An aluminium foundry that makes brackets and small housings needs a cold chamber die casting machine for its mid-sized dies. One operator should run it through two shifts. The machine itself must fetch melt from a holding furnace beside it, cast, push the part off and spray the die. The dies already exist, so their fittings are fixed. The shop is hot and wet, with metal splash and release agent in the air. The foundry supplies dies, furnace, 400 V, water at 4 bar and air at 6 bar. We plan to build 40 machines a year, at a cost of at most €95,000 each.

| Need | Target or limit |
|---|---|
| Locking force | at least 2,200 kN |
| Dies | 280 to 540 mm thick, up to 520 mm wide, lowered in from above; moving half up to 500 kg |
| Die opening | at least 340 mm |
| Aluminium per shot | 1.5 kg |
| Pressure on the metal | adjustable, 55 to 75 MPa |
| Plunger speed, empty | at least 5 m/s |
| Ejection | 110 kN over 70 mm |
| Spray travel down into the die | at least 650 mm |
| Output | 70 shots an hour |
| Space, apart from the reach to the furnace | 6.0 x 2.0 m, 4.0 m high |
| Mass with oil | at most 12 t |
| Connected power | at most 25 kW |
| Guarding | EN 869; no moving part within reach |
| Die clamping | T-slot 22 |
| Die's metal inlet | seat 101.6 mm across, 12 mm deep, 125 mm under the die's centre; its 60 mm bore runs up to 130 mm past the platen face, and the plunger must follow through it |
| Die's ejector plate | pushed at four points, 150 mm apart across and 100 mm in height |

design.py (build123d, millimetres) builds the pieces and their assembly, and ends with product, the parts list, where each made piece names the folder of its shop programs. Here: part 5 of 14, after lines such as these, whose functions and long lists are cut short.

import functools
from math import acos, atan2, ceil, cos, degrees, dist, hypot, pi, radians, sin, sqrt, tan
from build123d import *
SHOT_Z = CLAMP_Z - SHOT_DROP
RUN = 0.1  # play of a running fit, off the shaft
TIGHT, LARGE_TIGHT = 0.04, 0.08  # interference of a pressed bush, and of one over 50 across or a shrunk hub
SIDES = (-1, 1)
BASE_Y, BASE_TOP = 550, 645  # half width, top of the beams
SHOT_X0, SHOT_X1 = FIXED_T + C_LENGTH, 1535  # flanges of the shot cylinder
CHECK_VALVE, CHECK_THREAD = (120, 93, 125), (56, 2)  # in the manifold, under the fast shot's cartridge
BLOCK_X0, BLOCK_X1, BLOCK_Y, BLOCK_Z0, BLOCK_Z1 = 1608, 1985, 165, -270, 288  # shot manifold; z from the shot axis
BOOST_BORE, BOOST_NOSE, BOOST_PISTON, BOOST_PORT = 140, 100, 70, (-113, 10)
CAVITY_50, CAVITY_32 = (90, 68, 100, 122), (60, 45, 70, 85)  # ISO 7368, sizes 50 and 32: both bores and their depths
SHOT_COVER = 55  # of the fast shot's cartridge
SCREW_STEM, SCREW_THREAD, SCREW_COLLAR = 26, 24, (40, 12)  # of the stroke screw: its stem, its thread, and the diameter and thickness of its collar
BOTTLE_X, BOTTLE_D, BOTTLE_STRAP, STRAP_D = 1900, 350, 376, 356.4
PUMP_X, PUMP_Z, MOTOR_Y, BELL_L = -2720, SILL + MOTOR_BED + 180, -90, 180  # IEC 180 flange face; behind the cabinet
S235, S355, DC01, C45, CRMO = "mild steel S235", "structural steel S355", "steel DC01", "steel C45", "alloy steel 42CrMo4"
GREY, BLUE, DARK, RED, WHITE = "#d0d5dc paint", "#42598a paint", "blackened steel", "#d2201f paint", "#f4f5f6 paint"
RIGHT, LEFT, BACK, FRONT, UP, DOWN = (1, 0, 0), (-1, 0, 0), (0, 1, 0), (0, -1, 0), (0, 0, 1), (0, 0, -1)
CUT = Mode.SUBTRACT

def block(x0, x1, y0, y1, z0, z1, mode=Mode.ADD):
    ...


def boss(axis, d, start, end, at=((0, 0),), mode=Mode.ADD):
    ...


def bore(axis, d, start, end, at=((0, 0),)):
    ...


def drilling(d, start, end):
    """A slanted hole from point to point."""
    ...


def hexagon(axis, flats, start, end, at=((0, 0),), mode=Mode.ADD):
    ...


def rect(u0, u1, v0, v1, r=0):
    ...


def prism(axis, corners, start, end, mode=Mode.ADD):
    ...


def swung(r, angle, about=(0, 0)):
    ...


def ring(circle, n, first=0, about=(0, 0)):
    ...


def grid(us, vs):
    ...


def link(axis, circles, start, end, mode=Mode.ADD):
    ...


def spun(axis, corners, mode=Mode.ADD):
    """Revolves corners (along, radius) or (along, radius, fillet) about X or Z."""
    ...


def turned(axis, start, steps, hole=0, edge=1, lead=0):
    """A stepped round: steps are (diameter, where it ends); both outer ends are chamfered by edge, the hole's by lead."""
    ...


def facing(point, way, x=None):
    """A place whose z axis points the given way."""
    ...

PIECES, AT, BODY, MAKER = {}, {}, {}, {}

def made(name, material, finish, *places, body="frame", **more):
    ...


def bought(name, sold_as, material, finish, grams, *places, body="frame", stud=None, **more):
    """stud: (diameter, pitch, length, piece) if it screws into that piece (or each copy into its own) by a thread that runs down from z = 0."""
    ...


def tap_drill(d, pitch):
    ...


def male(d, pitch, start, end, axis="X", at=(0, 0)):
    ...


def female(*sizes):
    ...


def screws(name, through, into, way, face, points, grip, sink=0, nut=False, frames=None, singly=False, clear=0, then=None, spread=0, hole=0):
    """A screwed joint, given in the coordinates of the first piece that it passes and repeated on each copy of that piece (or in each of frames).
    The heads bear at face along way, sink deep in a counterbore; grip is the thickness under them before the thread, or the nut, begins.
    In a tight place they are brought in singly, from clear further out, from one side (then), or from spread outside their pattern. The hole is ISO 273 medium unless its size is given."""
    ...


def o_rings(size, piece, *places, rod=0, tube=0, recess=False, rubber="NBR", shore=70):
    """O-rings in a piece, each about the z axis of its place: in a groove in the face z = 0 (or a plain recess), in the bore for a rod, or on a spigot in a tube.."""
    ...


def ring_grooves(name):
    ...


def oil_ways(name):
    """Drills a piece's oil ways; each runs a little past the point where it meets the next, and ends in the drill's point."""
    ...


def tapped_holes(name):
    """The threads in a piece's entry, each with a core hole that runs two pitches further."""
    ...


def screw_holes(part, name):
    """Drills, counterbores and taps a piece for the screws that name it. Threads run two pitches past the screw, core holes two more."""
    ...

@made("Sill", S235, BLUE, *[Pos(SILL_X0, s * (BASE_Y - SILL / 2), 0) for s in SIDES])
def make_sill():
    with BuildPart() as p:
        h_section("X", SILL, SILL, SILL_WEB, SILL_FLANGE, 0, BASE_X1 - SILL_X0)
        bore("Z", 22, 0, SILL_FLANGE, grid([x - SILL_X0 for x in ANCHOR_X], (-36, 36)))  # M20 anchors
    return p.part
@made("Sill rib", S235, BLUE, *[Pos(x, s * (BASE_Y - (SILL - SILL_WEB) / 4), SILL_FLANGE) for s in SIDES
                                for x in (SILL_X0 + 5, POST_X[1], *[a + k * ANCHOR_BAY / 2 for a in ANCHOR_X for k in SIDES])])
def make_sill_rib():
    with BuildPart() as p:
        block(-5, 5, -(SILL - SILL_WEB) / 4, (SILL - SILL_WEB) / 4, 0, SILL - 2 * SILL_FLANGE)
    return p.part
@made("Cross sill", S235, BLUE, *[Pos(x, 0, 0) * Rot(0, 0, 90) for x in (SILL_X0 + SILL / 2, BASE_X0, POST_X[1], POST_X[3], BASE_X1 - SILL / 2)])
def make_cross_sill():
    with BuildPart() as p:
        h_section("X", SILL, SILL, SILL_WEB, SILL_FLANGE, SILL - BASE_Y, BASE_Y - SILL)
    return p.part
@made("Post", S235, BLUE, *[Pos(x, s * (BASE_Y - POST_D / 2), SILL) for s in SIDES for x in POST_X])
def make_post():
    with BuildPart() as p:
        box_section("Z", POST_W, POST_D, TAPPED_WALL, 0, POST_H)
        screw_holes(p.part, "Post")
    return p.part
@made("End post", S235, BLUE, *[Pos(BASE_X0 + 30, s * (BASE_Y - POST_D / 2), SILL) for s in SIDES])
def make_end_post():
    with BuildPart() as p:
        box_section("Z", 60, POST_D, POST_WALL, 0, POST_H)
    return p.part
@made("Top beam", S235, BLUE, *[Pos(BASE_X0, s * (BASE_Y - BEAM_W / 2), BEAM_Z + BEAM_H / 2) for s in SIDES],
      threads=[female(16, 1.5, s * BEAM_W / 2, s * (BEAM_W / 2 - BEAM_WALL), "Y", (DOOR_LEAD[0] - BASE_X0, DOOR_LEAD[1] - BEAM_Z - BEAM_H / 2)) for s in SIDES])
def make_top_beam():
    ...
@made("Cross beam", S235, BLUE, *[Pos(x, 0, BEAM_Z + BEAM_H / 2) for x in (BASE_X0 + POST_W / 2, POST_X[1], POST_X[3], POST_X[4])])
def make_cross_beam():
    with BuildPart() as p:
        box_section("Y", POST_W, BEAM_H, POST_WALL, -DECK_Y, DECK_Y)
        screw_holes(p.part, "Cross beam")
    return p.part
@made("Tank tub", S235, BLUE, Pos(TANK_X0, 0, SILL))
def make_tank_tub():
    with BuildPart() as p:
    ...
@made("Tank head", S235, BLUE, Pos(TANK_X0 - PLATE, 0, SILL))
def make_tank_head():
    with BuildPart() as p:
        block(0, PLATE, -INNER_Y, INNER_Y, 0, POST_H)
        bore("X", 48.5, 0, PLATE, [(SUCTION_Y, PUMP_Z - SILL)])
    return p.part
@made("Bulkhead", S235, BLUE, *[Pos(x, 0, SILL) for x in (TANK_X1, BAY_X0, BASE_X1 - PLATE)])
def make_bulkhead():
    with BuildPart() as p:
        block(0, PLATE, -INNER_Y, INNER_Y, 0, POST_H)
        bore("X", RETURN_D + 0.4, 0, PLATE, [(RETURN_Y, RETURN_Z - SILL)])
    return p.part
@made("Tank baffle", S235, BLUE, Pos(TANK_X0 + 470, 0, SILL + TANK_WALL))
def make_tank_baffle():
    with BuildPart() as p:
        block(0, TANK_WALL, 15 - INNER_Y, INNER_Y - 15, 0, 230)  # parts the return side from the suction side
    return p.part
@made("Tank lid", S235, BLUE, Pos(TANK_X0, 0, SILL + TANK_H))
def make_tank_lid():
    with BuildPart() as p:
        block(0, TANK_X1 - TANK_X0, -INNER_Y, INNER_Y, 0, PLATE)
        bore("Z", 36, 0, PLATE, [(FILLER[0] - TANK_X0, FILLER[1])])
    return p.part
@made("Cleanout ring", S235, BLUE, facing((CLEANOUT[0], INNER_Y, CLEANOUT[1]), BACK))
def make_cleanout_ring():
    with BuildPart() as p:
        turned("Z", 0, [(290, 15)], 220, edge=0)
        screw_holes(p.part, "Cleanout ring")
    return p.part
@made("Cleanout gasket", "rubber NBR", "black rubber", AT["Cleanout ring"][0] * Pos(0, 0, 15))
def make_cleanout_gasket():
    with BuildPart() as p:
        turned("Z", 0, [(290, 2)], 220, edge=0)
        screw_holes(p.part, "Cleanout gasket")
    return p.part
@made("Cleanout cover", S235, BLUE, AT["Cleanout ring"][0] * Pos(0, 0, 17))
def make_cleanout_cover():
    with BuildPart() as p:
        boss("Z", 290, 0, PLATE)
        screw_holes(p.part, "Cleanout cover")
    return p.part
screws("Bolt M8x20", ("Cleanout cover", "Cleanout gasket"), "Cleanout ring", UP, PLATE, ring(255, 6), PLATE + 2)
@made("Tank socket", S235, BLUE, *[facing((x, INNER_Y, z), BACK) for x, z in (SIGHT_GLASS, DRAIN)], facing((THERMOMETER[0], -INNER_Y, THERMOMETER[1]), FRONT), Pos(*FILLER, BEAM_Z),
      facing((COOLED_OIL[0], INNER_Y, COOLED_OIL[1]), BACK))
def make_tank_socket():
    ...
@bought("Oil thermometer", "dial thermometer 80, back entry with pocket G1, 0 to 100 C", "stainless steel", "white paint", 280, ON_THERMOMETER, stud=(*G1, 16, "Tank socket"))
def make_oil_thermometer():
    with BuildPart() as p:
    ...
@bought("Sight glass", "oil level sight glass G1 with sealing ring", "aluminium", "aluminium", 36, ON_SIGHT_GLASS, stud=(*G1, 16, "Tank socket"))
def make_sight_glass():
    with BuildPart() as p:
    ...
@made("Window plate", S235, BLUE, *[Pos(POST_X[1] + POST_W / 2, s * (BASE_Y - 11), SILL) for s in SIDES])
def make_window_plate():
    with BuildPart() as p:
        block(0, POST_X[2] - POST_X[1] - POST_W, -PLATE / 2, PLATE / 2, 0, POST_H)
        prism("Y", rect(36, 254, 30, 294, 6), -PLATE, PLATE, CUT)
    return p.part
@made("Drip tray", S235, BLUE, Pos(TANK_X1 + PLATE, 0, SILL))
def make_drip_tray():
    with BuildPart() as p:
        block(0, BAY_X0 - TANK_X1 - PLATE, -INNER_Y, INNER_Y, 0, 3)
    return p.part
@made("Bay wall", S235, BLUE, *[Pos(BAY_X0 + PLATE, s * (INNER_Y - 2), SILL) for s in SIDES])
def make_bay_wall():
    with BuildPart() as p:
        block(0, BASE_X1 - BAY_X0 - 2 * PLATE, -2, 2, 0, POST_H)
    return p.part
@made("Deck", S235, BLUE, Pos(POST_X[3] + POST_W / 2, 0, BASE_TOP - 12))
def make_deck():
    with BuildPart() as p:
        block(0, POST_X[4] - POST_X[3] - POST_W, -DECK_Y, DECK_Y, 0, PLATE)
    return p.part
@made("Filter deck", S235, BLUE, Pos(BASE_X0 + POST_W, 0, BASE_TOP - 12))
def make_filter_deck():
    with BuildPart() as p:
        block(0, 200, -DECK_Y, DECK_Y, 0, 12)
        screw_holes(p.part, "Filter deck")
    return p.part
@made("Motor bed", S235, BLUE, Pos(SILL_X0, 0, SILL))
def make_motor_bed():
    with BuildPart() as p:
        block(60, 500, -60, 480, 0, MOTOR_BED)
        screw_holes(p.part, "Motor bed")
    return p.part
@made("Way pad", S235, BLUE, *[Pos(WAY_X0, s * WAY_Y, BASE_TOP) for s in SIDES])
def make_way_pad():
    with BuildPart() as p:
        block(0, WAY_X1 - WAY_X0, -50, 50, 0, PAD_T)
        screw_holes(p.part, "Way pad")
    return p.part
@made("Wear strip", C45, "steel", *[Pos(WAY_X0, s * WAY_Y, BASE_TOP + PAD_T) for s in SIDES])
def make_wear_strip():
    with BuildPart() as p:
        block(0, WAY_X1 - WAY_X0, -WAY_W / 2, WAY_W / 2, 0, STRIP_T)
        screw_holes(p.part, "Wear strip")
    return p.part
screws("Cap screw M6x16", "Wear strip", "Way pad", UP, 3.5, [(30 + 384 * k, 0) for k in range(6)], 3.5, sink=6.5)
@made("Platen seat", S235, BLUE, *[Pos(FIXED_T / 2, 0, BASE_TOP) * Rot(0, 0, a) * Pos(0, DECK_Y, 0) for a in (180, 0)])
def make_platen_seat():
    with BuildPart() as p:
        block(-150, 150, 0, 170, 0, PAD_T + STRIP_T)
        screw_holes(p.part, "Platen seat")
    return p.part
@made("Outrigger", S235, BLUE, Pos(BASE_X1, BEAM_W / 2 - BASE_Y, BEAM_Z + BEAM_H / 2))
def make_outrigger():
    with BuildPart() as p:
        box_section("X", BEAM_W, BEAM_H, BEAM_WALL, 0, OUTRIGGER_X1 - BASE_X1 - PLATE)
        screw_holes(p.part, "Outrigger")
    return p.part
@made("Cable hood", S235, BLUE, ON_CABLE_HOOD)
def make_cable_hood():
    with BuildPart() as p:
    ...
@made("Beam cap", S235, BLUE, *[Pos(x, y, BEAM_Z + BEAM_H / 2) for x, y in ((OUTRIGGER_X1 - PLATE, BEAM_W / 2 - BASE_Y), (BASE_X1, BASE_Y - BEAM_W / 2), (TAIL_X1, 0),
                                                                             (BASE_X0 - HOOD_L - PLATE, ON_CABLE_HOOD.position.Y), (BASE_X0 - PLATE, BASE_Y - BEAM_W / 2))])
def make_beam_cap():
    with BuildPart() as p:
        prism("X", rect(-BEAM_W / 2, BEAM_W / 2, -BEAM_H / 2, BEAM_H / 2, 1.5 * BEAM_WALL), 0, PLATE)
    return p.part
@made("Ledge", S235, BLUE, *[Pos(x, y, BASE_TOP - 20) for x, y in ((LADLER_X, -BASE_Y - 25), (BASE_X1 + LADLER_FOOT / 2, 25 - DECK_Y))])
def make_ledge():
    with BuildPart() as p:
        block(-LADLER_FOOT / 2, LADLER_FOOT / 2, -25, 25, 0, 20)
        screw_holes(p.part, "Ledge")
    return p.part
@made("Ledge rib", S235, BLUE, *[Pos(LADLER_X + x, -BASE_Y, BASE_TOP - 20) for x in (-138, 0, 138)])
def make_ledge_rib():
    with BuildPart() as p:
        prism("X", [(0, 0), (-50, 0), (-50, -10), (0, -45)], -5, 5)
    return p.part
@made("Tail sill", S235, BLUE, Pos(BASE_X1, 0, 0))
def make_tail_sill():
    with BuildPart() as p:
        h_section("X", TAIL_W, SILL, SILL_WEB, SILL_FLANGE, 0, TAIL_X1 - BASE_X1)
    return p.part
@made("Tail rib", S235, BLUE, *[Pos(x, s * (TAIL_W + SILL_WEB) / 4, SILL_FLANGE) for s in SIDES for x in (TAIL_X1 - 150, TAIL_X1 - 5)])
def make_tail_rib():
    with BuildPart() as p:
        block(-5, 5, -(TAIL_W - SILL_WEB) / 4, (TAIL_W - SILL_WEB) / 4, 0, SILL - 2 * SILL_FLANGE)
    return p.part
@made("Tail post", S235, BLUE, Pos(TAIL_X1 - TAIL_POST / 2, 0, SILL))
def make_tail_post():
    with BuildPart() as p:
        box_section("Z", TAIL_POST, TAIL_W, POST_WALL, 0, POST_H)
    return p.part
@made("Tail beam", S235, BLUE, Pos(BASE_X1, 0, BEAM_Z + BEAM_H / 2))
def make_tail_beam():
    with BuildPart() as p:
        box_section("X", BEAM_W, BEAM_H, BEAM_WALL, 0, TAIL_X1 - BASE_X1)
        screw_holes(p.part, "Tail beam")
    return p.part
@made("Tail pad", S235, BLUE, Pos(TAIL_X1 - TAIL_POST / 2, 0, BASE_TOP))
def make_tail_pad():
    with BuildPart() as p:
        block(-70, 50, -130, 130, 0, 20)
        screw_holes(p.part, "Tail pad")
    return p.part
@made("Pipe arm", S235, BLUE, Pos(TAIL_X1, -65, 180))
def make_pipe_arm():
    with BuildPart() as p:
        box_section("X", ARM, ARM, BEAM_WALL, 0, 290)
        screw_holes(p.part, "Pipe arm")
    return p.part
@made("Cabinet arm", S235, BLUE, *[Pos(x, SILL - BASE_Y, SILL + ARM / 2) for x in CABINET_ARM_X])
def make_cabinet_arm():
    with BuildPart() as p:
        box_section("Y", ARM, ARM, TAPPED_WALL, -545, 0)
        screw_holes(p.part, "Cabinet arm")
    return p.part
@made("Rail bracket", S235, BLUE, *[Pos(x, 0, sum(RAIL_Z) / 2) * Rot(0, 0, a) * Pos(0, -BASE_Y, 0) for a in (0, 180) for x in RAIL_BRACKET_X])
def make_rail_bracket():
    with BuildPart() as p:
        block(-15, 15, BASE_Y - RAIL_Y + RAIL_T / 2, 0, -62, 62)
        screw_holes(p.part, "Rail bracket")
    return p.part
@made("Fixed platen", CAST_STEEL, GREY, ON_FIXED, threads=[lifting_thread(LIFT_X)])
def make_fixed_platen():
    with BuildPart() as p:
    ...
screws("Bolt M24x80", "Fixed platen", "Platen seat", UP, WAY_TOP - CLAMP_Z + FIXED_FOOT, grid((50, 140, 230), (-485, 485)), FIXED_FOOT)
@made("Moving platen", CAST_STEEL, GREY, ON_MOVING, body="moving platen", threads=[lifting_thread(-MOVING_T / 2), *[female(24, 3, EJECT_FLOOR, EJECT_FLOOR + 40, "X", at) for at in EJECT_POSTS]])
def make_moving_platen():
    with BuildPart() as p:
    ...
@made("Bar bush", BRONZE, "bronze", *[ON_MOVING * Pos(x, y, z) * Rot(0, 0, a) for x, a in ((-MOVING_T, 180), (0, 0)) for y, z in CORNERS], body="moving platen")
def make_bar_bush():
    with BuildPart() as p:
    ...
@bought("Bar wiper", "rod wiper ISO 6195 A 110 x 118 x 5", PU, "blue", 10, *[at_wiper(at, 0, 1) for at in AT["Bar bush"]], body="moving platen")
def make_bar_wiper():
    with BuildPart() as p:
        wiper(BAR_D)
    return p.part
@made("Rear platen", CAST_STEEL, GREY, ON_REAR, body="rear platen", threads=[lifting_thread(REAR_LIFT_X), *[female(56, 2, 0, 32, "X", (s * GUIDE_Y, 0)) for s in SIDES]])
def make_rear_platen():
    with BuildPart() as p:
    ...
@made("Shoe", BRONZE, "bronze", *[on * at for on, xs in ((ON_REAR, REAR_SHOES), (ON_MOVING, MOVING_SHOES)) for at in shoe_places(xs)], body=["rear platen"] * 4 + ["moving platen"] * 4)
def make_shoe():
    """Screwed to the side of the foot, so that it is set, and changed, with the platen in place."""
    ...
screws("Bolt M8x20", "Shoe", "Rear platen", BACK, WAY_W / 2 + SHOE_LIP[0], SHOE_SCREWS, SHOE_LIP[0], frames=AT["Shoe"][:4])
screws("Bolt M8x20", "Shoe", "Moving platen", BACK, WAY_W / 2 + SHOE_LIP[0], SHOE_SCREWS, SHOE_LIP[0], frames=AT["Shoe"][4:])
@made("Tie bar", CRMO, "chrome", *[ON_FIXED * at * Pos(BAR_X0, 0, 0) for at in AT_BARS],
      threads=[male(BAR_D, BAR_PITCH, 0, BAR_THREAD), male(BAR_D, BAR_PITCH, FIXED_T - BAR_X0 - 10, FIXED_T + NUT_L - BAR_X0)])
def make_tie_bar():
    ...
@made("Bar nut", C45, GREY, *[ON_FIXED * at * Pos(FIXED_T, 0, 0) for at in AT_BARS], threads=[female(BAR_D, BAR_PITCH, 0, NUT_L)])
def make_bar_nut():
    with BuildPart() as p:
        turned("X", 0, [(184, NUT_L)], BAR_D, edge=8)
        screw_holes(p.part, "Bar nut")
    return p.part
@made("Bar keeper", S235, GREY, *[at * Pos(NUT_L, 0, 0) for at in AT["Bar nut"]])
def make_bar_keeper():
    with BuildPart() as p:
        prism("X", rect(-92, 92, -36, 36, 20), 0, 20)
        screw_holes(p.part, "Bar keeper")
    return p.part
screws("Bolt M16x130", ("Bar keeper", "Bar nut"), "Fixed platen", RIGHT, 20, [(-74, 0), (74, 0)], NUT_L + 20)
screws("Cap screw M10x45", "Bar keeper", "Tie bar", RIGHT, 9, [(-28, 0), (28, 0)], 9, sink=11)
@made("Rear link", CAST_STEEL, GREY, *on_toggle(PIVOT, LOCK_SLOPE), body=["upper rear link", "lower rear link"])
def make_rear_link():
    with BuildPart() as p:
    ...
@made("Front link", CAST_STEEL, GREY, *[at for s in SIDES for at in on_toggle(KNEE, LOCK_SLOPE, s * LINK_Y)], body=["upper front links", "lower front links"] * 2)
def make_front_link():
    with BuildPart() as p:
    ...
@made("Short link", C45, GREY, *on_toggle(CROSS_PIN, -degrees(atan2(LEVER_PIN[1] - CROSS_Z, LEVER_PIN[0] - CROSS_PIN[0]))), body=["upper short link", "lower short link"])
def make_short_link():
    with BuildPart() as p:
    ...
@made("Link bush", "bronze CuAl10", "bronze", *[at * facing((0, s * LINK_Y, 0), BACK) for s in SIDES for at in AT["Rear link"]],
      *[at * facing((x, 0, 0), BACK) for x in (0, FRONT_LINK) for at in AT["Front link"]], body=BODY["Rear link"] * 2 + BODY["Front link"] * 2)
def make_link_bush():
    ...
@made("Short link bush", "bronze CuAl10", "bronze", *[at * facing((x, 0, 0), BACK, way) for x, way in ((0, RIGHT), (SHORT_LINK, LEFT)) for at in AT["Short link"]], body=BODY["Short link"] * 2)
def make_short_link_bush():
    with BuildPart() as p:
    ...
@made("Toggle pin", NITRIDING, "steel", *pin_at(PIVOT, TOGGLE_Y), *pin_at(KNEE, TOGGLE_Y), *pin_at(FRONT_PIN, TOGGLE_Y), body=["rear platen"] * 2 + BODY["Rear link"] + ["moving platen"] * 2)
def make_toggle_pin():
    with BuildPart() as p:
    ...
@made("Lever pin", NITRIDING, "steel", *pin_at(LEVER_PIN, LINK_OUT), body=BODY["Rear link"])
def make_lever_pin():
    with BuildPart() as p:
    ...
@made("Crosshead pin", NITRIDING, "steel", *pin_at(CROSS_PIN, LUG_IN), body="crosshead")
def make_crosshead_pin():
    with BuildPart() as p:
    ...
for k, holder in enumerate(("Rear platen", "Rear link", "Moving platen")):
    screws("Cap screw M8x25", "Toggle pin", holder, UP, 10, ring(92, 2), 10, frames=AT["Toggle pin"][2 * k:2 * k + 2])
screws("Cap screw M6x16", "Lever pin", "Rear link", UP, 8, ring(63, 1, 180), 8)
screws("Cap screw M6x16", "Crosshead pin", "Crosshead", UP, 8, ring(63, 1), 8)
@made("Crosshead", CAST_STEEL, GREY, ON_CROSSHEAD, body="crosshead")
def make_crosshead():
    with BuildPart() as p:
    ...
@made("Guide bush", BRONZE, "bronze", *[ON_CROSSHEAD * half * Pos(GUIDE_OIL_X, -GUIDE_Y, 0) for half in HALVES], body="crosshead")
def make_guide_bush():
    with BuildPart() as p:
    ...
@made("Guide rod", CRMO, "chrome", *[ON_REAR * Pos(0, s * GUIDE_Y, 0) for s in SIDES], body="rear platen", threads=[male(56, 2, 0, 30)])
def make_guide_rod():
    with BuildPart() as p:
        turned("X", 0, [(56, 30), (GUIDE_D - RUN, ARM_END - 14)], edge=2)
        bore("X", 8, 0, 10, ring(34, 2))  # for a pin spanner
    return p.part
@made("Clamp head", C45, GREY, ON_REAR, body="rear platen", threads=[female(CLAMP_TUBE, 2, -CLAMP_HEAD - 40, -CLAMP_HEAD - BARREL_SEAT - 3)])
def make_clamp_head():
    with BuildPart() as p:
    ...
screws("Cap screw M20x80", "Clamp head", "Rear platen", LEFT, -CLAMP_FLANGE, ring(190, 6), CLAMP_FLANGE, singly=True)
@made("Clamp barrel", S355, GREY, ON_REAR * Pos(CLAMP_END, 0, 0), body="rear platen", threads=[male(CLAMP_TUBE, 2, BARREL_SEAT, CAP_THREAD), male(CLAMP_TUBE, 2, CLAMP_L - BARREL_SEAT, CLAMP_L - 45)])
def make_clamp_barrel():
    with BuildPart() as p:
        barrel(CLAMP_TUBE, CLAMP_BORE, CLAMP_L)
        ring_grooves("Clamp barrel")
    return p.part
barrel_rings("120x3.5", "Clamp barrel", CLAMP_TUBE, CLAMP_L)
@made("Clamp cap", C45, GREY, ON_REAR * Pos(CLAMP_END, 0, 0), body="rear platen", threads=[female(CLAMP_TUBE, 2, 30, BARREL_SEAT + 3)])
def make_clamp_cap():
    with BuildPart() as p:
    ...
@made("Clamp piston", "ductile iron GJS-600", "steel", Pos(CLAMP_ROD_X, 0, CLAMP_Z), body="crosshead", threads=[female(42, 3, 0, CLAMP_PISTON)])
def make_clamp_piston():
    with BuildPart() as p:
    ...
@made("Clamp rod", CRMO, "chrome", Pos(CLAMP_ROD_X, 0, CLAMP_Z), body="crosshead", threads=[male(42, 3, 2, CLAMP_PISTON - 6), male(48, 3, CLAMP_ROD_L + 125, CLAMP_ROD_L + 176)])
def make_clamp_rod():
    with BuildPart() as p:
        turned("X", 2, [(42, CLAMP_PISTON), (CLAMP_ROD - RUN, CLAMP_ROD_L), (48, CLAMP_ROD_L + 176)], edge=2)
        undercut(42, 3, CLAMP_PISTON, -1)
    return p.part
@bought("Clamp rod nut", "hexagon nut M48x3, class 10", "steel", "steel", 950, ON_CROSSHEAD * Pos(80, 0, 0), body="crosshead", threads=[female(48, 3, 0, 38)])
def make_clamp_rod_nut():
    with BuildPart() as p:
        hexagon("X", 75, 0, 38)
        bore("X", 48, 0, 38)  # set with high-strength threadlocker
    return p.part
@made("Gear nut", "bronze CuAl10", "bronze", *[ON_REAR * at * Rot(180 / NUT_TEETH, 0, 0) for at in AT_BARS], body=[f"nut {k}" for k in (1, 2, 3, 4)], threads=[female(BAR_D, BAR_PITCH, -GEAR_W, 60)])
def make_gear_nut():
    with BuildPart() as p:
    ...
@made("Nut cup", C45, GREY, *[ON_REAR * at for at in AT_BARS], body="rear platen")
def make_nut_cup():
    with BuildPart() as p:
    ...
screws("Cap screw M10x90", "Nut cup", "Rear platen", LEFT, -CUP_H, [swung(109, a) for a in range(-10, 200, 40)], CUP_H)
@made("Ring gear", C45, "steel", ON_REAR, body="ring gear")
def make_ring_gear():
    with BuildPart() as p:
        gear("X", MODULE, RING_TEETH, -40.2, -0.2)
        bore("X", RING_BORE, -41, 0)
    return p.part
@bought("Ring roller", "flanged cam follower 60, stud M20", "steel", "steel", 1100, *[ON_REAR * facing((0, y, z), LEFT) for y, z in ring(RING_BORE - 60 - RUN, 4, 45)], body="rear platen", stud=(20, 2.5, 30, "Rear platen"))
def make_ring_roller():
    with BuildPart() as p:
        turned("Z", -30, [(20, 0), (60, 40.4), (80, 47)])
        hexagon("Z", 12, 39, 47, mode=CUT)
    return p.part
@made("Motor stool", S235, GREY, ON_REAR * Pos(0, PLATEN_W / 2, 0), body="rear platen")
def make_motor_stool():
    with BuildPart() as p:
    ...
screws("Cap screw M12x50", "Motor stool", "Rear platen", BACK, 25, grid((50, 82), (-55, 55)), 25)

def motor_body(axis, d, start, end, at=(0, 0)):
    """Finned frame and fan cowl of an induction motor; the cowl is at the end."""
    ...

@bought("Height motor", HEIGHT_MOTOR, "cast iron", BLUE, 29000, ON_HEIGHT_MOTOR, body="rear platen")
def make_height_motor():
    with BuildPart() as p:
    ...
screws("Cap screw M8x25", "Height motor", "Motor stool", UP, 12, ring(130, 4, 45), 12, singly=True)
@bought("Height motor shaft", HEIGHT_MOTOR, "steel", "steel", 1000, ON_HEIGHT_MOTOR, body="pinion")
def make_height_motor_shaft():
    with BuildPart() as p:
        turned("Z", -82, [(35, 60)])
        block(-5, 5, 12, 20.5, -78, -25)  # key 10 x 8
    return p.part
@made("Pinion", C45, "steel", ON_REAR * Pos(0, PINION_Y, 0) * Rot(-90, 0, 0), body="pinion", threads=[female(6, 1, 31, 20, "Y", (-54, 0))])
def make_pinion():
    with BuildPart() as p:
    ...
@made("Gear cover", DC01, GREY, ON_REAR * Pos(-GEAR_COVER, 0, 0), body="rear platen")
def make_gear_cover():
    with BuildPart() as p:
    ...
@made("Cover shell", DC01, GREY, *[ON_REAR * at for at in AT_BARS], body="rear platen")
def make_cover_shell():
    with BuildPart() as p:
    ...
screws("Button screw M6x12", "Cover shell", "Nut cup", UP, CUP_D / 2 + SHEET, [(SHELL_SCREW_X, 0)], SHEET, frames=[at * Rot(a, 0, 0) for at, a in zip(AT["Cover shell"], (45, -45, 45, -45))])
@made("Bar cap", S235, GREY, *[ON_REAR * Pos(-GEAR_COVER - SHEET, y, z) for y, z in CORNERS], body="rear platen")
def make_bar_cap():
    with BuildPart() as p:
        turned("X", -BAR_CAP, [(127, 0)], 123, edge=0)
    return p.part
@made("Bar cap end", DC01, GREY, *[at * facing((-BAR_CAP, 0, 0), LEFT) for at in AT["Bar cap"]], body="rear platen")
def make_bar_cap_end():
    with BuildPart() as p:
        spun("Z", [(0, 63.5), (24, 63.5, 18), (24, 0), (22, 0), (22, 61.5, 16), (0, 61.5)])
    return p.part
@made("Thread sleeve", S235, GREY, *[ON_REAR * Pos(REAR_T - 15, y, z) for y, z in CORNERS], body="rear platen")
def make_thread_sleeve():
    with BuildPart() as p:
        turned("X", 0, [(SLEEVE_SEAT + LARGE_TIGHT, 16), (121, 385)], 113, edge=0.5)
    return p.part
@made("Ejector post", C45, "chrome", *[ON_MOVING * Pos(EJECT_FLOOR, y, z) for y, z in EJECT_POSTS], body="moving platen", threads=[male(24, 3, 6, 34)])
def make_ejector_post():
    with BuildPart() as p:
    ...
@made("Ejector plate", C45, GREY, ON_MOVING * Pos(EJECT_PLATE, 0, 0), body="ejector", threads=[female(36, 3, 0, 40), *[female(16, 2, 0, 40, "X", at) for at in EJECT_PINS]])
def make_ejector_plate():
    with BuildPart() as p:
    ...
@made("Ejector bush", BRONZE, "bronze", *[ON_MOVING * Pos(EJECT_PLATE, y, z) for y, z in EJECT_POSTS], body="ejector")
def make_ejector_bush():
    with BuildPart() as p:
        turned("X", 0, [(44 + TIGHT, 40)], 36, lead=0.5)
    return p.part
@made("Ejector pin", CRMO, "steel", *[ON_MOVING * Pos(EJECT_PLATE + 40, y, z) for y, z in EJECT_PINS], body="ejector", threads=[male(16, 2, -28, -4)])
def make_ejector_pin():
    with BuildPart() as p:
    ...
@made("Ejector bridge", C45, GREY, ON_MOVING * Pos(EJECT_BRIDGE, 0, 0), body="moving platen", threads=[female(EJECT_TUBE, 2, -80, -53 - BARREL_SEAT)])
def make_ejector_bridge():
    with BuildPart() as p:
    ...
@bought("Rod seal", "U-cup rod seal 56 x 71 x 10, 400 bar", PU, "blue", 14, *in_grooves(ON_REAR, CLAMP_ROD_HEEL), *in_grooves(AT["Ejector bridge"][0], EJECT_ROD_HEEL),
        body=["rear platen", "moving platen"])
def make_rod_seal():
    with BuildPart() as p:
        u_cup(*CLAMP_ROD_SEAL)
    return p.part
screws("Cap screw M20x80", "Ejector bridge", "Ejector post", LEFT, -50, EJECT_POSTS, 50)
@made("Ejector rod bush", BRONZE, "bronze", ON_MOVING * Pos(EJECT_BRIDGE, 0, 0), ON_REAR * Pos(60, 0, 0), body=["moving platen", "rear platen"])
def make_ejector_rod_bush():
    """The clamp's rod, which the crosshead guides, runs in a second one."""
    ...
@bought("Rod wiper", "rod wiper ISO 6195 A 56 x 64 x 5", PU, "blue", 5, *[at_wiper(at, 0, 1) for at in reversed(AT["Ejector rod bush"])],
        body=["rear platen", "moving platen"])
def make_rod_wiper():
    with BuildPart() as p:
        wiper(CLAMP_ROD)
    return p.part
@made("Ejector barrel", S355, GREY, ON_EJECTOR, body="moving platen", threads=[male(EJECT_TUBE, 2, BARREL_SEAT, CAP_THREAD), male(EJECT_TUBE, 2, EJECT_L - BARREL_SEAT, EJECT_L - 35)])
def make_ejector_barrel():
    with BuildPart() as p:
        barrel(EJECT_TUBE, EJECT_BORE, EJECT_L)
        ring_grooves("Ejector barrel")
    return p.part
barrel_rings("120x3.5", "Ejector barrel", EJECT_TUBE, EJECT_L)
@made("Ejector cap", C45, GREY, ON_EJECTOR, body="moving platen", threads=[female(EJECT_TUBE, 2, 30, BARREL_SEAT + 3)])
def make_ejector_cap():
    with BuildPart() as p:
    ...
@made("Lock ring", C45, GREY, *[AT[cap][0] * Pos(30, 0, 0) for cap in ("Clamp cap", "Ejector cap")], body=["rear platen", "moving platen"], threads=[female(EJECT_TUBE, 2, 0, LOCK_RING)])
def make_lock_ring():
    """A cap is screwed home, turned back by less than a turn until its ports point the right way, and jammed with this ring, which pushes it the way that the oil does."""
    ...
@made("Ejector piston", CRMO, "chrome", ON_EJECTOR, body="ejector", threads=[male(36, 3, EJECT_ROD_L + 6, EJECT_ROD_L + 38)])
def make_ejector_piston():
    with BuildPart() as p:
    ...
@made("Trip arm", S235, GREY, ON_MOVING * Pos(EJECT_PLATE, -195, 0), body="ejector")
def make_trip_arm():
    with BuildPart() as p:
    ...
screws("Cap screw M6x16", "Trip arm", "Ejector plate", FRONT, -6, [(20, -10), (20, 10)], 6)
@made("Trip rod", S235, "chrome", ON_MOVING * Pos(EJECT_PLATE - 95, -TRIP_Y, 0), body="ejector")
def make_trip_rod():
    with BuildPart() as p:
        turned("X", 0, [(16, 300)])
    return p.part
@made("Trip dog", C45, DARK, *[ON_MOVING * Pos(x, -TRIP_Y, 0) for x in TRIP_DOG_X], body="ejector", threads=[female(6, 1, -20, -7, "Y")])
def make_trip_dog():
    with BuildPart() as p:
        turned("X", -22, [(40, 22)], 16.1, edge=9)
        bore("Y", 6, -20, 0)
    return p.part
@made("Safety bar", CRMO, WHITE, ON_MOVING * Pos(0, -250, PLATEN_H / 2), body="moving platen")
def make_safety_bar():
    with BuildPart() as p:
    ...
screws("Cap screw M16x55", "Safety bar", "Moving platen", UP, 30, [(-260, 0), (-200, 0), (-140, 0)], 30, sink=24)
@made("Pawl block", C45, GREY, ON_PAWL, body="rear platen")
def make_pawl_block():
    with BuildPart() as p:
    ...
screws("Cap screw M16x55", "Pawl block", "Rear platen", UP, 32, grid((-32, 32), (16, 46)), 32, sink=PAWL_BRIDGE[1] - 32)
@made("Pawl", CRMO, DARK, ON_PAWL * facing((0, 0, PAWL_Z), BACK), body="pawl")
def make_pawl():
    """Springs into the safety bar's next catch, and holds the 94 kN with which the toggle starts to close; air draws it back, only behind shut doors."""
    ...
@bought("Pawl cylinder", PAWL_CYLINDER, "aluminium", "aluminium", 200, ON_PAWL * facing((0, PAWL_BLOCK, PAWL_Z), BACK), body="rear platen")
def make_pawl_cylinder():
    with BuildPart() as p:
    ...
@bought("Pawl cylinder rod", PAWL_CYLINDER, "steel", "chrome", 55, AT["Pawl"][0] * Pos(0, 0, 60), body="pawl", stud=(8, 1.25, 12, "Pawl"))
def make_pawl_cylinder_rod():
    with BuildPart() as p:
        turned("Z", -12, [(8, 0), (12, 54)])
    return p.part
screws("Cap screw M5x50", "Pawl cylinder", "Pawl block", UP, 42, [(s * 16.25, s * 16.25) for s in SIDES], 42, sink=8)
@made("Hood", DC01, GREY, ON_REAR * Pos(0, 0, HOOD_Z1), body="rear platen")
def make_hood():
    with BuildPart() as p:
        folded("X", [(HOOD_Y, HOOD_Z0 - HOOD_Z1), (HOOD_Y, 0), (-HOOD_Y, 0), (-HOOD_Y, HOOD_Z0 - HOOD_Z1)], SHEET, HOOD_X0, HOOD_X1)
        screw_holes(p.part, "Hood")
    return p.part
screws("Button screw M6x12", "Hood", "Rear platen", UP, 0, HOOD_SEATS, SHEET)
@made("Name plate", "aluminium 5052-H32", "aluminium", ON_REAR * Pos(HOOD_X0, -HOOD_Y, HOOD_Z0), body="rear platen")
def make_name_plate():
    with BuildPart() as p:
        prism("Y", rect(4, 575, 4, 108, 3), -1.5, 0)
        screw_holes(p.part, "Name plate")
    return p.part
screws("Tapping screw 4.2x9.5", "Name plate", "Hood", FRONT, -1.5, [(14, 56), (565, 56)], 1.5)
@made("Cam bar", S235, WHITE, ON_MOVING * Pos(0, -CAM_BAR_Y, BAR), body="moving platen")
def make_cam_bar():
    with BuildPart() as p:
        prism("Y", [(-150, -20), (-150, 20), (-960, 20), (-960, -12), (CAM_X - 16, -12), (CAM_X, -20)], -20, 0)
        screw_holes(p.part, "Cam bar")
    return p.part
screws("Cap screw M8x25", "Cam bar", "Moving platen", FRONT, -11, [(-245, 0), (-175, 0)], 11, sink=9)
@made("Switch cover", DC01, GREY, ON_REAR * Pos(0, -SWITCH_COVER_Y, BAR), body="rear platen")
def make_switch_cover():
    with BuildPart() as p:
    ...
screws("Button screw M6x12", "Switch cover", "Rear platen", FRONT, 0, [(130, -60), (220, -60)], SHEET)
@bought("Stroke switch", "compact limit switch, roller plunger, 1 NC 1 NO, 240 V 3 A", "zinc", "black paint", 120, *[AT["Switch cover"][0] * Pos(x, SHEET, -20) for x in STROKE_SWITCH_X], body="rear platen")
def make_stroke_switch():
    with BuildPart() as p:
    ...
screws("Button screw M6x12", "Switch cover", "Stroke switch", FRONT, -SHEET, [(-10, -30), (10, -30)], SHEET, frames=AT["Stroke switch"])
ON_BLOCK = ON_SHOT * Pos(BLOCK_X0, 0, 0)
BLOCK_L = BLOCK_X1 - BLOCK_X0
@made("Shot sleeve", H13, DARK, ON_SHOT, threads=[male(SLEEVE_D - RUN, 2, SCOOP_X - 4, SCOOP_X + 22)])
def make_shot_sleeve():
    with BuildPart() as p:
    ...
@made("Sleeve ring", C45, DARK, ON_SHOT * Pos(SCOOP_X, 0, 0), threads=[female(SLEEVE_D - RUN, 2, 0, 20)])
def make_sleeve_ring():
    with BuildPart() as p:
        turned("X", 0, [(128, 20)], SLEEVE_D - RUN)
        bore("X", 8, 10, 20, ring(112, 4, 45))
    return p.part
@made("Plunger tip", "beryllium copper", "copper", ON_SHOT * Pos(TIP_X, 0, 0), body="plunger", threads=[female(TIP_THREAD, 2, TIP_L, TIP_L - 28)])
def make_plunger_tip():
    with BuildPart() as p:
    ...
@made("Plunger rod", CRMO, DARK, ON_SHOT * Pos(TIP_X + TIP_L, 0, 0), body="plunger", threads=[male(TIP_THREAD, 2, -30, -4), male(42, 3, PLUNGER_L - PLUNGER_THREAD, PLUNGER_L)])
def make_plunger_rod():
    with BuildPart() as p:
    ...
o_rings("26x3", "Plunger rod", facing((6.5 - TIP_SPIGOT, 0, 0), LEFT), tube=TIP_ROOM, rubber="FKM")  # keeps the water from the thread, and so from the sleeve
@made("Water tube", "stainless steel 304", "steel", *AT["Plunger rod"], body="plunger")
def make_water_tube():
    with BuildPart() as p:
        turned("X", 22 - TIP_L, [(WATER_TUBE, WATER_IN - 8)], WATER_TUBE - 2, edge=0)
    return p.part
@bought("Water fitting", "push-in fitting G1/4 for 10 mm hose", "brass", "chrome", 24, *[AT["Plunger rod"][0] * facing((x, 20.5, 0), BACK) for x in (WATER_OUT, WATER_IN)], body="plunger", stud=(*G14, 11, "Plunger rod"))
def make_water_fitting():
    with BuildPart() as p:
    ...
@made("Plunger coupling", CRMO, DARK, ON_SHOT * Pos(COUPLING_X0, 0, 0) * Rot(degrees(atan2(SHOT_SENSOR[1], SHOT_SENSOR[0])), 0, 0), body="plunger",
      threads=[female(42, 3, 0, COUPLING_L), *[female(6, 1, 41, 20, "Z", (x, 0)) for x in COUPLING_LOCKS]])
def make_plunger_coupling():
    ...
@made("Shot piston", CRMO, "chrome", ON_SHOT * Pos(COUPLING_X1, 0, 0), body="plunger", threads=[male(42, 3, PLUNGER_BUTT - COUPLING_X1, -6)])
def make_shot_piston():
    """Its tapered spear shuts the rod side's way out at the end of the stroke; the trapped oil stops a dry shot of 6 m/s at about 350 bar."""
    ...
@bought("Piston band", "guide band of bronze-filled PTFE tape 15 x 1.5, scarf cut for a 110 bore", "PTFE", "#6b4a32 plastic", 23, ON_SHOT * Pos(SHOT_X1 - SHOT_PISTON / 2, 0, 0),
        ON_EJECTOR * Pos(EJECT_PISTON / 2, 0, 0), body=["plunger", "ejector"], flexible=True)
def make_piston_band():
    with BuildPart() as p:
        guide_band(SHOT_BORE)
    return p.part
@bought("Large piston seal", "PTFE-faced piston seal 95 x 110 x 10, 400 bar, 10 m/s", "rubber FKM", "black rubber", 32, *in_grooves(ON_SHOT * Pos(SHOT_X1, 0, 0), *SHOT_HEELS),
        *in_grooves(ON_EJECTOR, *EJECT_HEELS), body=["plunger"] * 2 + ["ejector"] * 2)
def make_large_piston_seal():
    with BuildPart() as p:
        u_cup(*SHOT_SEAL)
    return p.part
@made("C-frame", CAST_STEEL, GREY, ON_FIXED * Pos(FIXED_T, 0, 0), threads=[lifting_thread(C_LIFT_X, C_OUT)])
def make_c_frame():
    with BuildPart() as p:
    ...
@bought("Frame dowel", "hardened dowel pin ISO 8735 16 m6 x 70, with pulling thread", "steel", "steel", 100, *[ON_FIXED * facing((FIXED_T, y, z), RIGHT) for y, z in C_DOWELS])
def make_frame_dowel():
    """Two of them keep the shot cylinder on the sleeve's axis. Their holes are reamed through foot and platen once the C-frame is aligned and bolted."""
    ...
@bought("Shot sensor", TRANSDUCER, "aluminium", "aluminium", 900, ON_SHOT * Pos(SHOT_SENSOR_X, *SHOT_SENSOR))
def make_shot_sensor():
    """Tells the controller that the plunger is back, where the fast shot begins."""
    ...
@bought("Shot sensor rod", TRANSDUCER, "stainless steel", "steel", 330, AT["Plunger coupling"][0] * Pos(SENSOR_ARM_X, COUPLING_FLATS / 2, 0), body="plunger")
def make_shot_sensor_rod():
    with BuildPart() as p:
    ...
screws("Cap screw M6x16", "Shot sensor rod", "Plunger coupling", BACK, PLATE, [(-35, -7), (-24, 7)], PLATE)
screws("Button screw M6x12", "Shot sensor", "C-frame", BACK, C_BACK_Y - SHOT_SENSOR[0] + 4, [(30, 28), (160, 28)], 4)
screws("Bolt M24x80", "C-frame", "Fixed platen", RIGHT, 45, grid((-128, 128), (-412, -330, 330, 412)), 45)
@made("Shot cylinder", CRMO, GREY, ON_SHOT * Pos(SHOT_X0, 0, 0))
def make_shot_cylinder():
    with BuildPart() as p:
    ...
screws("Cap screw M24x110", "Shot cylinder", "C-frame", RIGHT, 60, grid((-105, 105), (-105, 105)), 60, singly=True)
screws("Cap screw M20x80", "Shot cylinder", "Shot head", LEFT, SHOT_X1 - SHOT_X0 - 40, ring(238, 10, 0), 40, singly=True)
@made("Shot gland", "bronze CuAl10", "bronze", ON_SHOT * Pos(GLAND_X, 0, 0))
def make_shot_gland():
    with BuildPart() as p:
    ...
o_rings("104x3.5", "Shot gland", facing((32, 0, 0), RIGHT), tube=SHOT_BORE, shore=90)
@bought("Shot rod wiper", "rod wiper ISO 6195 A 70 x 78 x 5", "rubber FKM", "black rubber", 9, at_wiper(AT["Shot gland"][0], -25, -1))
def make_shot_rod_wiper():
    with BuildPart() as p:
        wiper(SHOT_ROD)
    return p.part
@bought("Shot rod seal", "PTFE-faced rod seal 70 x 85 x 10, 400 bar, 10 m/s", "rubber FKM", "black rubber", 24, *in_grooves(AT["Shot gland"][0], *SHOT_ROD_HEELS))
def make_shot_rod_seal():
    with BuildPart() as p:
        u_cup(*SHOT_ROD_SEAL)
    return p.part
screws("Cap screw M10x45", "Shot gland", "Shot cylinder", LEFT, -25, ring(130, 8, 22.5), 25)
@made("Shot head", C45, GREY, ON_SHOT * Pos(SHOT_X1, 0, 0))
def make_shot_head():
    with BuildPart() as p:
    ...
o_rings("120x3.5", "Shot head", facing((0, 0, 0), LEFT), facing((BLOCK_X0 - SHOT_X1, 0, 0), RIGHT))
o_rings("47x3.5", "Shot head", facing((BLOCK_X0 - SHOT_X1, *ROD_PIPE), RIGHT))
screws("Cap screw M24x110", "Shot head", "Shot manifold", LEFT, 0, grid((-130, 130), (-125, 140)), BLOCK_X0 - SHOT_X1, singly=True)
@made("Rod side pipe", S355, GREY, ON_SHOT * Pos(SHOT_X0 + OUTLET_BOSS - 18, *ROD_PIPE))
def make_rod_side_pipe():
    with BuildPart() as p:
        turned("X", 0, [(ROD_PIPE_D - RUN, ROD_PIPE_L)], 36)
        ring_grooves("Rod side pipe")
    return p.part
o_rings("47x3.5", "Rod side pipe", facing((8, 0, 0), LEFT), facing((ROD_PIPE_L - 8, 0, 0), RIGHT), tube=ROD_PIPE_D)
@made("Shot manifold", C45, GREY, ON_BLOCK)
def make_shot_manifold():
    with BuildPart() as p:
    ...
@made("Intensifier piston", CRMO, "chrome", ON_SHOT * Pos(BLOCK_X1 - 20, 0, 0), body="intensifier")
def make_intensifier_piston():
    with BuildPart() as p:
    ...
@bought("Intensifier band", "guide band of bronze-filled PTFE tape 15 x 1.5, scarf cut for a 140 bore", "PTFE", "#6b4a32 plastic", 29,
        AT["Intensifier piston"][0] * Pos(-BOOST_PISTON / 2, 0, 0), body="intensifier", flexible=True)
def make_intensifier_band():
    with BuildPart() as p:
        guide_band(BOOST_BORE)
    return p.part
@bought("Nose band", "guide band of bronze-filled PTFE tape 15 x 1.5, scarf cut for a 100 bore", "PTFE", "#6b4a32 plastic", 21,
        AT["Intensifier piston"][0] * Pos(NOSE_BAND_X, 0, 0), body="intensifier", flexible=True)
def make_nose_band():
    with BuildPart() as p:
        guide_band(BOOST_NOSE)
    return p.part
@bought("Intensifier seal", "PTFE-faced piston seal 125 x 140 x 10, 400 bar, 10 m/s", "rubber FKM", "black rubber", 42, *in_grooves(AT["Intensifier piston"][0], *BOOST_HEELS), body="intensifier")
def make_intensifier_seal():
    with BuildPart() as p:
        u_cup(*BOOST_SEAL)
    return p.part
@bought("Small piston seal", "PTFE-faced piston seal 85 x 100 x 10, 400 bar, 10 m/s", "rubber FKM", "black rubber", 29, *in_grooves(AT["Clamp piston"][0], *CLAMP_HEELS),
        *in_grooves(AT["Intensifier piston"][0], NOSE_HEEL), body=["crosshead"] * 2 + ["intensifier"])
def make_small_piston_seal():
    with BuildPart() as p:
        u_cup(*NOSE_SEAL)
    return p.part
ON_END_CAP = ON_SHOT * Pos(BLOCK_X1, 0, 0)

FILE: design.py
@made("Intensifier cap", C45, GREY, ON_END_CAP, threads=[female(SCREW_THREAD, 2, 125, 75)])
def make_intensifier_cap():
    with BuildPart() as p:
        spun("X", [(-20, SCREW_STEM / 2), (-20, BOOST_BORE / 2 - 1), (-17, (BOOST_BORE - RUN) / 2), (0, (BOOST_BORE - RUN) / 2), (0, 150), (45, 150, 5), (45, 85), (70, 80, 8), (88, 50), (110, 45, 5), (110, 30), (125, 30),
                   (125, SCREW_THREAD / 2), (75, SCREW_THREAD / 2), (75, SCREW_STEM / 2)])
        bore("X", SCREW_COLLAR[0] + 2, -20, SCREW_COLLAR[1] - 20)
        tapped_holes("Intensifier cap")
        oil_ways("Intensifier cap")
        ring_grooves("Intensifier cap")
        screw_holes(p.part, "Intensifier cap")
    return p.part


o_rings("134x3.5", "Intensifier cap", facing((-10, 0, 0), LEFT), tube=BOOST_BORE)
o_rings("26x3", "Intensifier cap", facing((2, 0, 0), LEFT), rod=SCREW_STEM)
o_rings("26x3", "Shot manifold", facing((BLOCK_L, *BOOST_PORT), RIGHT), recess=True)


screws("Bolt M24x80", "Intensifier cap", "Shot manifold", RIGHT, 45, ring(236, 8, 22.5), 45)


@made("Stroke screw", CRMO, "steel", ON_END_CAP * Rot(65, 0, 0), body="hand wheel", threads=[male(SCREW_THREAD, 2, 75, 175)])
def make_stroke_screw():
    """It goes in from the oil side. Its collar meets the cap at the full stroke, so that it cannot be wound out of its O-ring or its thread."""
    with BuildPart() as p:
        turned("X", -20, [(SCREW_COLLAR[0], SCREW_COLLAR[1] - 20), (SCREW_STEM - RUN, 62), (SCREW_THREAD, 175), (20 - RUN / 2, 205)])
        spun("X", [(62, 0), (62, (SCREW_STEM - RUN) / 2), (66, SCREW_THREAD / 2), (66, 0)])  # leads the stem into the O-ring
        block(184, 196, -10, 10, 9, 10, CUT)  # flat for the hub's set screw
    return p.part


@made("Lock lever", S235, "#8a2f2a paint", ON_END_CAP * Pos(125, 0, 0), body="lock lever", threads=[female(SCREW_THREAD, 2, 0, 12)])
def make_lock_lever():
    with BuildPart() as p:
        boss("X", 54, 0, 12)
        link("X", [(0, 0, 10), (0, -100, 8)], 0, 12)
        bore("X", SCREW_THREAD, 0, 12)
    return p.part


@made("Wheel hub", C45, "steel", ON_END_CAP * Pos(175, 0, 0) * Rot(20, 0, 0), body="hand wheel",
      threads=[{"male": False, "d": 6, "pitch": 1, "from": [15, *swung(35, 135)], "to": [15, *swung(9, 135)]}])
def make_wheel_hub():
    with BuildPart() as p:
        turned("X", 0, [(70, 30)], 20, edge=4)
        tapped_holes("Wheel hub")
        screw_holes(p.part, "Wheel hub")
    return p.part


@bought("Wheel spoke", "tapered handle 14 x 70, stud M8", "steel", "black paint", 70, *[AT["Wheel hub"][0] * Rot(90 * k, 0, 0) * Pos(15, 0, 35) for k in range(4)], body="hand wheel", stud=(8, 1.25, 12, "Wheel hub"))
def make_wheel_spoke():
    with BuildPart() as p:
        spun("Z", [(-12, 0), (-12, 4), (0, 4), (0, 5.5), (70, 8, 5), (70, 0)])
    return p.part


@made("Stand", S235, GREY, Pos((SHOT_X1 + BLOCK_X0) / 2, 0, BASE_TOP + 20))
def make_stand():
    """Carries the shot head on the tail of the base."""
    with BuildPart() as p:
        high = SHOT_Z - 258 - BASE_TOP - 20
        half = [(125, 0), (125, 20), (70, 20, 12), (70, high - 20, 12), (125, high - 20), (125, high)]
        prism("X", half + [(-c[0], *c[1:]) for c in reversed(half)], -25, 25)
        screw_holes(p.part, "Stand")
    return p.part


screws("Bolt M12x40", "Stand", "Tail pad", UP, 20, [(0, -102), (0, 102)], 20)
screws("Bolt M12x40", "Stand", "Shot head", DOWN, SHOT_Z - 258 - BASE_TOP - 40, [(0, -102), (0, 102)], 20)


def on_block_front(x, z, along=RIGHT):
    return facing((x, -BLOCK_Y, z), FRONT, along)


@made("Shot valve cover", C45, GREY, on_block_front(1712, 928) * Rot(0, 0, 120))
def make_shot_valve_cover():
    with BuildPart() as p:
        turned("Z", 0, [(186, 40)], edge=3)
        oil_ways("Shot valve cover")
        ring_grooves("Shot valve cover")
        screw_holes(p.part, "Shot valve cover")
    return p.part


o_rings("47x3.5", "Shot valve cover", facing((0, 0, 0), DOWN))
o_rings("12x2", "Shot valve cover", facing((*swung(58, 30), 0), DOWN), recess=True)
screws("Cap screw M16x55", "Shot valve cover", "Shot manifold", UP, 30, ring(138, 6), 30, sink=10)


@made("Boost valve cover", C45, GREY, on_block_front(1796, 1130))
def make_boost_valve_cover():
    with BuildPart() as p:
        prism("Z", rect(-52, 52, -52, 52, 5), 0, 36)
        oil_ways("Boost valve cover")
        ring_grooves("Boost valve cover")
        screw_holes(p.part, "Boost valve cover")
    return p.part


o_rings("47x3.5", "Boost valve cover", facing((0, 0, 0), DOWN))
o_rings("12x2", "Boost valve cover", facing((0, -41, 0), DOWN), recess=True)
screws("Cap screw M16x55", "Boost valve cover", "Shot manifold", UP, 22, grid((-35, 35), (-35, 35)), 22, sink=14)


def cartridge(wide, narrow, step, floor):
    """Sleeve and seated poppet: the spring room at z = 0, windows to the side port, the nose port below the seat."""
    turned("Z", -floor, [(narrow - RUN, -0.45 * step), (wide - RUN, 0)])
    for d, z in ((wide, -14), (narrow, 4 - floor)):
        boss("Z", d + TIGHT, z, z + 6)  # its O-rings, squeezed in the cavity
    bore("Z", 0.6 * narrow, -0.6 * step, 0)
    bore("Z", 0.72 * narrow, -floor, -step)
    for s in SIDES:
        bore("X", 0.45 * narrow, s * 0.38 * narrow, s * narrow, [(0, -0.75 * step)])
        bore("Y", 0.45 * narrow, s * 0.38 * narrow, s * narrow, [(0, -0.75 * step)])


@bought("Shot cartridge", "two-way cartridge valve ISO 7368 size 50 with throttle nose, and its cover with stroke limiter, hand wheel and lock nut, 420 bar", "steel", "steel", 13500,
        facing((1728, BLOCK_Y, 1280), BACK) * Rot(0, 0, -30))
def make_shot_cartridge():
    """Opens the accumulator to the shot piston; its hand wheel sets the speed of the fast shot."""
    with BuildPart() as p:
        cartridge(*CAVITY_50)
        prism("Z", rect(-70, 70, -70, 70, 6), 0, SHOT_COVER)
        turned("Z", SHOT_COVER - 2, [(60, 85), (24, 120), (100, 138)], edge=2)
        hexagon("Z", 36, 85, 97)
        for start in ((58, 0, 0), (15, 0, 0)):
            drilling(7, start, (40, 0, 24))  # pilot way
        screw_holes(p.part, "Shot cartridge")
    return p.part


screws("Cap screw M20x80", "Shot cartridge", "Shot manifold", UP, SHOT_COVER, grid((-50, 50), (-50, 50)), SHOT_COVER)


@bought("Check valve", "screw-in check valve M56x2, DN40, spring-loaded hardened poppet, opens at 3 bar, 420 bar", "steel", "steel", 800, ON_BLOCK * Pos(CHECK_VALVE), stud=(*CHECK_THREAD, 30, "Shot manifold"))
def make_check_valve():
    """Lets the fast shot's oil down to the piston, and shuts as the die fills, so that the intensifier's 274 bar cannot run back into the accumulator."""
    with BuildPart() as p:
        turned("Z", -85, [(tap_drill(*CHECK_THREAD) - RUN, -30), (CHECK_THREAD[0], 0)])  # set with thread sealant
        hexagon("Z", 41, -12, 0, mode=CUT)
        bore("Z", 38, -30, 0)
        spun("Z", [(-85, 0), (-85, 25), (-36, 25), (-36, 19), (-70, 6), (-70, 0)], CUT)  # round the seated poppet
    return p.part


@bought("Outlet cartridge", "two-way cartridge valve ISO 7368 size 50, area ratio 2:1, 420 bar", "steel", "steel", 2700, *AT["Shot valve cover"])
def make_outlet_cartridge():
    """The rod side's oil lifts it by its ring face, and runs to the tank."""
    with BuildPart() as p:
        cartridge(*CAVITY_50)
    return p.part


@bought("Boost cartridge", "two-way cartridge valve ISO 7368 size 32, area ratio 1:1, 420 bar", "steel", "steel", 850, *AT["Boost valve cover"])
def make_boost_cartridge():
    with BuildPart() as p:
        cartridge(*CAVITY_32)
    return p.part


ON_BOTTLE = Pos(BOTTLE_X, 0, SHOT_Z + BLOCK_Z1)


@bought("Accumulator", "bladder accumulator 70 L, 210 bar, flanged, nitrogen 100 bar", "steel", GREY, 135000, ON_BOTTLE)
def make_accumulator():
    with BuildPart() as p:
        r = BOTTLE_D / 2
        with BuildSketch(Plane.XZ):
            with BuildLine():
                Polyline((0, 0), (82, 0), (82, 25), (48, 25), (48, 95), (62, 100), (62, 116), (70, 120), (70, 135))
                RadiusArc((70, 135), (r, 300), -185)
                Line((r, 300), (r, 1005))
                RadiusArc((r, 1005), (80, 1160), -175)
                Polyline((80, 1160), (80, 1228), (74, 1234), (28, 1234), (28, 1288), (22, 1294), (0, 1294), (0, 0))
            make_face()
        revolve(axis=Axis.Z)
        with Locations(Pos(0, 0, 1316) * Rot(90, 0, 0)):
            Torus(21, 6)  # lifting eye on the gas valve's guard
        bore("Z", 50, 0, 140)
        ring_grooves("Accumulator")
        screw_holes(p.part, "Accumulator")
    return p.part


o_rings("56x3.5", "Accumulator", facing((0, 0, 0), DOWN))
screws("Bolt M16x45", "Accumulator", "Shot manifold", UP, 25, grid((-57, 57), (-33, 33)), 25, singly=True)


@made("Bottle strap", S235, GREY, ON_BOTTLE * Pos(0, 0, BOTTLE_STRAP))
def make_bottle_strap():
    with BuildPart() as p:
        turned("Z", -12, [(STRAP_D, 12)], BOTTLE_D + 0.4, edge=0)
    return p.part


@made("Bottle stay", S235, GREY, ON_BOTTLE * Pos(0, BLOCK_Y, 0))
def make_bottle_stay():
    with BuildPart() as p:
        seam = sqrt((STRAP_D / 2) ** 2 - BLOCK_Y ** 2)  # where its edge is welded to the strap
        prism("Y", [(-40, -110), (75, -110), (75, 60), (190, 370), (190, 400), (seam, 400), (seam, 250, 20), (-40, 180)], 0, 8)
        screw_holes(p.part, "Bottle stay")
    return p.part


screws("Bolt M8x20", "Bottle stay", "Shot manifold", BACK, 8, grid((-15, 50), (-85, -35)), 8)


# ======== Power pack
ON_MOTOR = facing((PUMP_X, MOTOR_Y, PUMP_Z), BACK, LEFT)  # z runs from the flange into the motor, y up
ON_PUMP = ON_MOTOR * Pos(0, 0, -BELL_L)
PUMP_MOTOR = "IEC motor 180M B35, 18.5 kW, 1470 rpm, 400/690 V"
PUMP = "balanced vane pump, 55 cm3 a turn, 175 bar, SAE B flange, side inlet"
COUPLING = "jaw coupling 48, 105 x 140, bores 48 and 22.22, 525 N m"


@bought("Pump motor", PUMP_MOTOR, "cast iron", BLUE, 158000, ON_MOTOR)
def make_pump_motor():
    with BuildPart() as p:
        turned("Z", -5, [(250 - RUN, 0), (350, 15), (252, 82), (340, 120)])
        motor_body("Z", 355, 120, 590)
        for s in SIDES:
            block(s * 95, s * 172, -180, -158, 90, 395)  # feet
            block(s * 95, s * 112, -160, -100, 90, 395)
        prism("Y", rect(-82, 82, 130, 295, 10), 140, 280)  # terminal box
        bore("Z", 48 + RUN, -5, 500)
        screw_holes(p.part, "Pump motor")
    return p.part


screws("Bolt M12x40", "Pump motor", "Motor bed", BACK, -158, grid((-139.5, 139.5), (121, 362)), 22, spread=110)


@bought("Pump motor shaft", PUMP_MOTOR, "steel", "steel", 12000, ON_MOTOR, body="pump rotor")
def make_pump_motor_shaft():
    with BuildPart() as p:
        turned("Z", -110, [(48, 500)], edge=2)
        block(-7, 7, 18, 27.5, -105, -10)  # key 14 x 9
    return p.part


@bought("Pump coupling", COUPLING, "cast iron", "steel", 4800, ON_MOTOR * Pos(0, 0, -110), body="pump rotor", threads=[female(6, 1, 28, 40, "Y", (0, 30))])
def make_pump_coupling():
    with BuildPart() as p:
        turned("Z", -60, [(70, -30), (105, 2), (80, 56)])
        bore("Z", 48, -28, 56)
        bore("Z", 22.22, -60, 0)
        block(-7, 7, 0, 27.8, 0, 56, CUT)
        block(-3.175, 3.175, 0, 14.2, -60, -28, CUT)
        bore("Y", 6, 0, 40, [(0, 30)])
    return p.part


@bought("Bell housing", "bell housing IEC 180 B5 to SAE B, 180 long", "aluminium", "aluminium", 6500, ON_MOTOR)
def make_bell_housing():
    with BuildPart() as p:
        spun("Z", [(0, 125), (0, 175), (-24, 175), (-24, 135), (-BELL_L, 100), (-BELL_L, 50.8), (22 - BELL_L, 50.8), (22 - BELL_L, 93), (-24, 125)])
        screw_holes(p.part, "Bell housing")
    return p.part


screws("Bolt M16x45", "Pump motor", "Bell housing", UP, 15, ring(300, 4, 45), 15, singly=True)
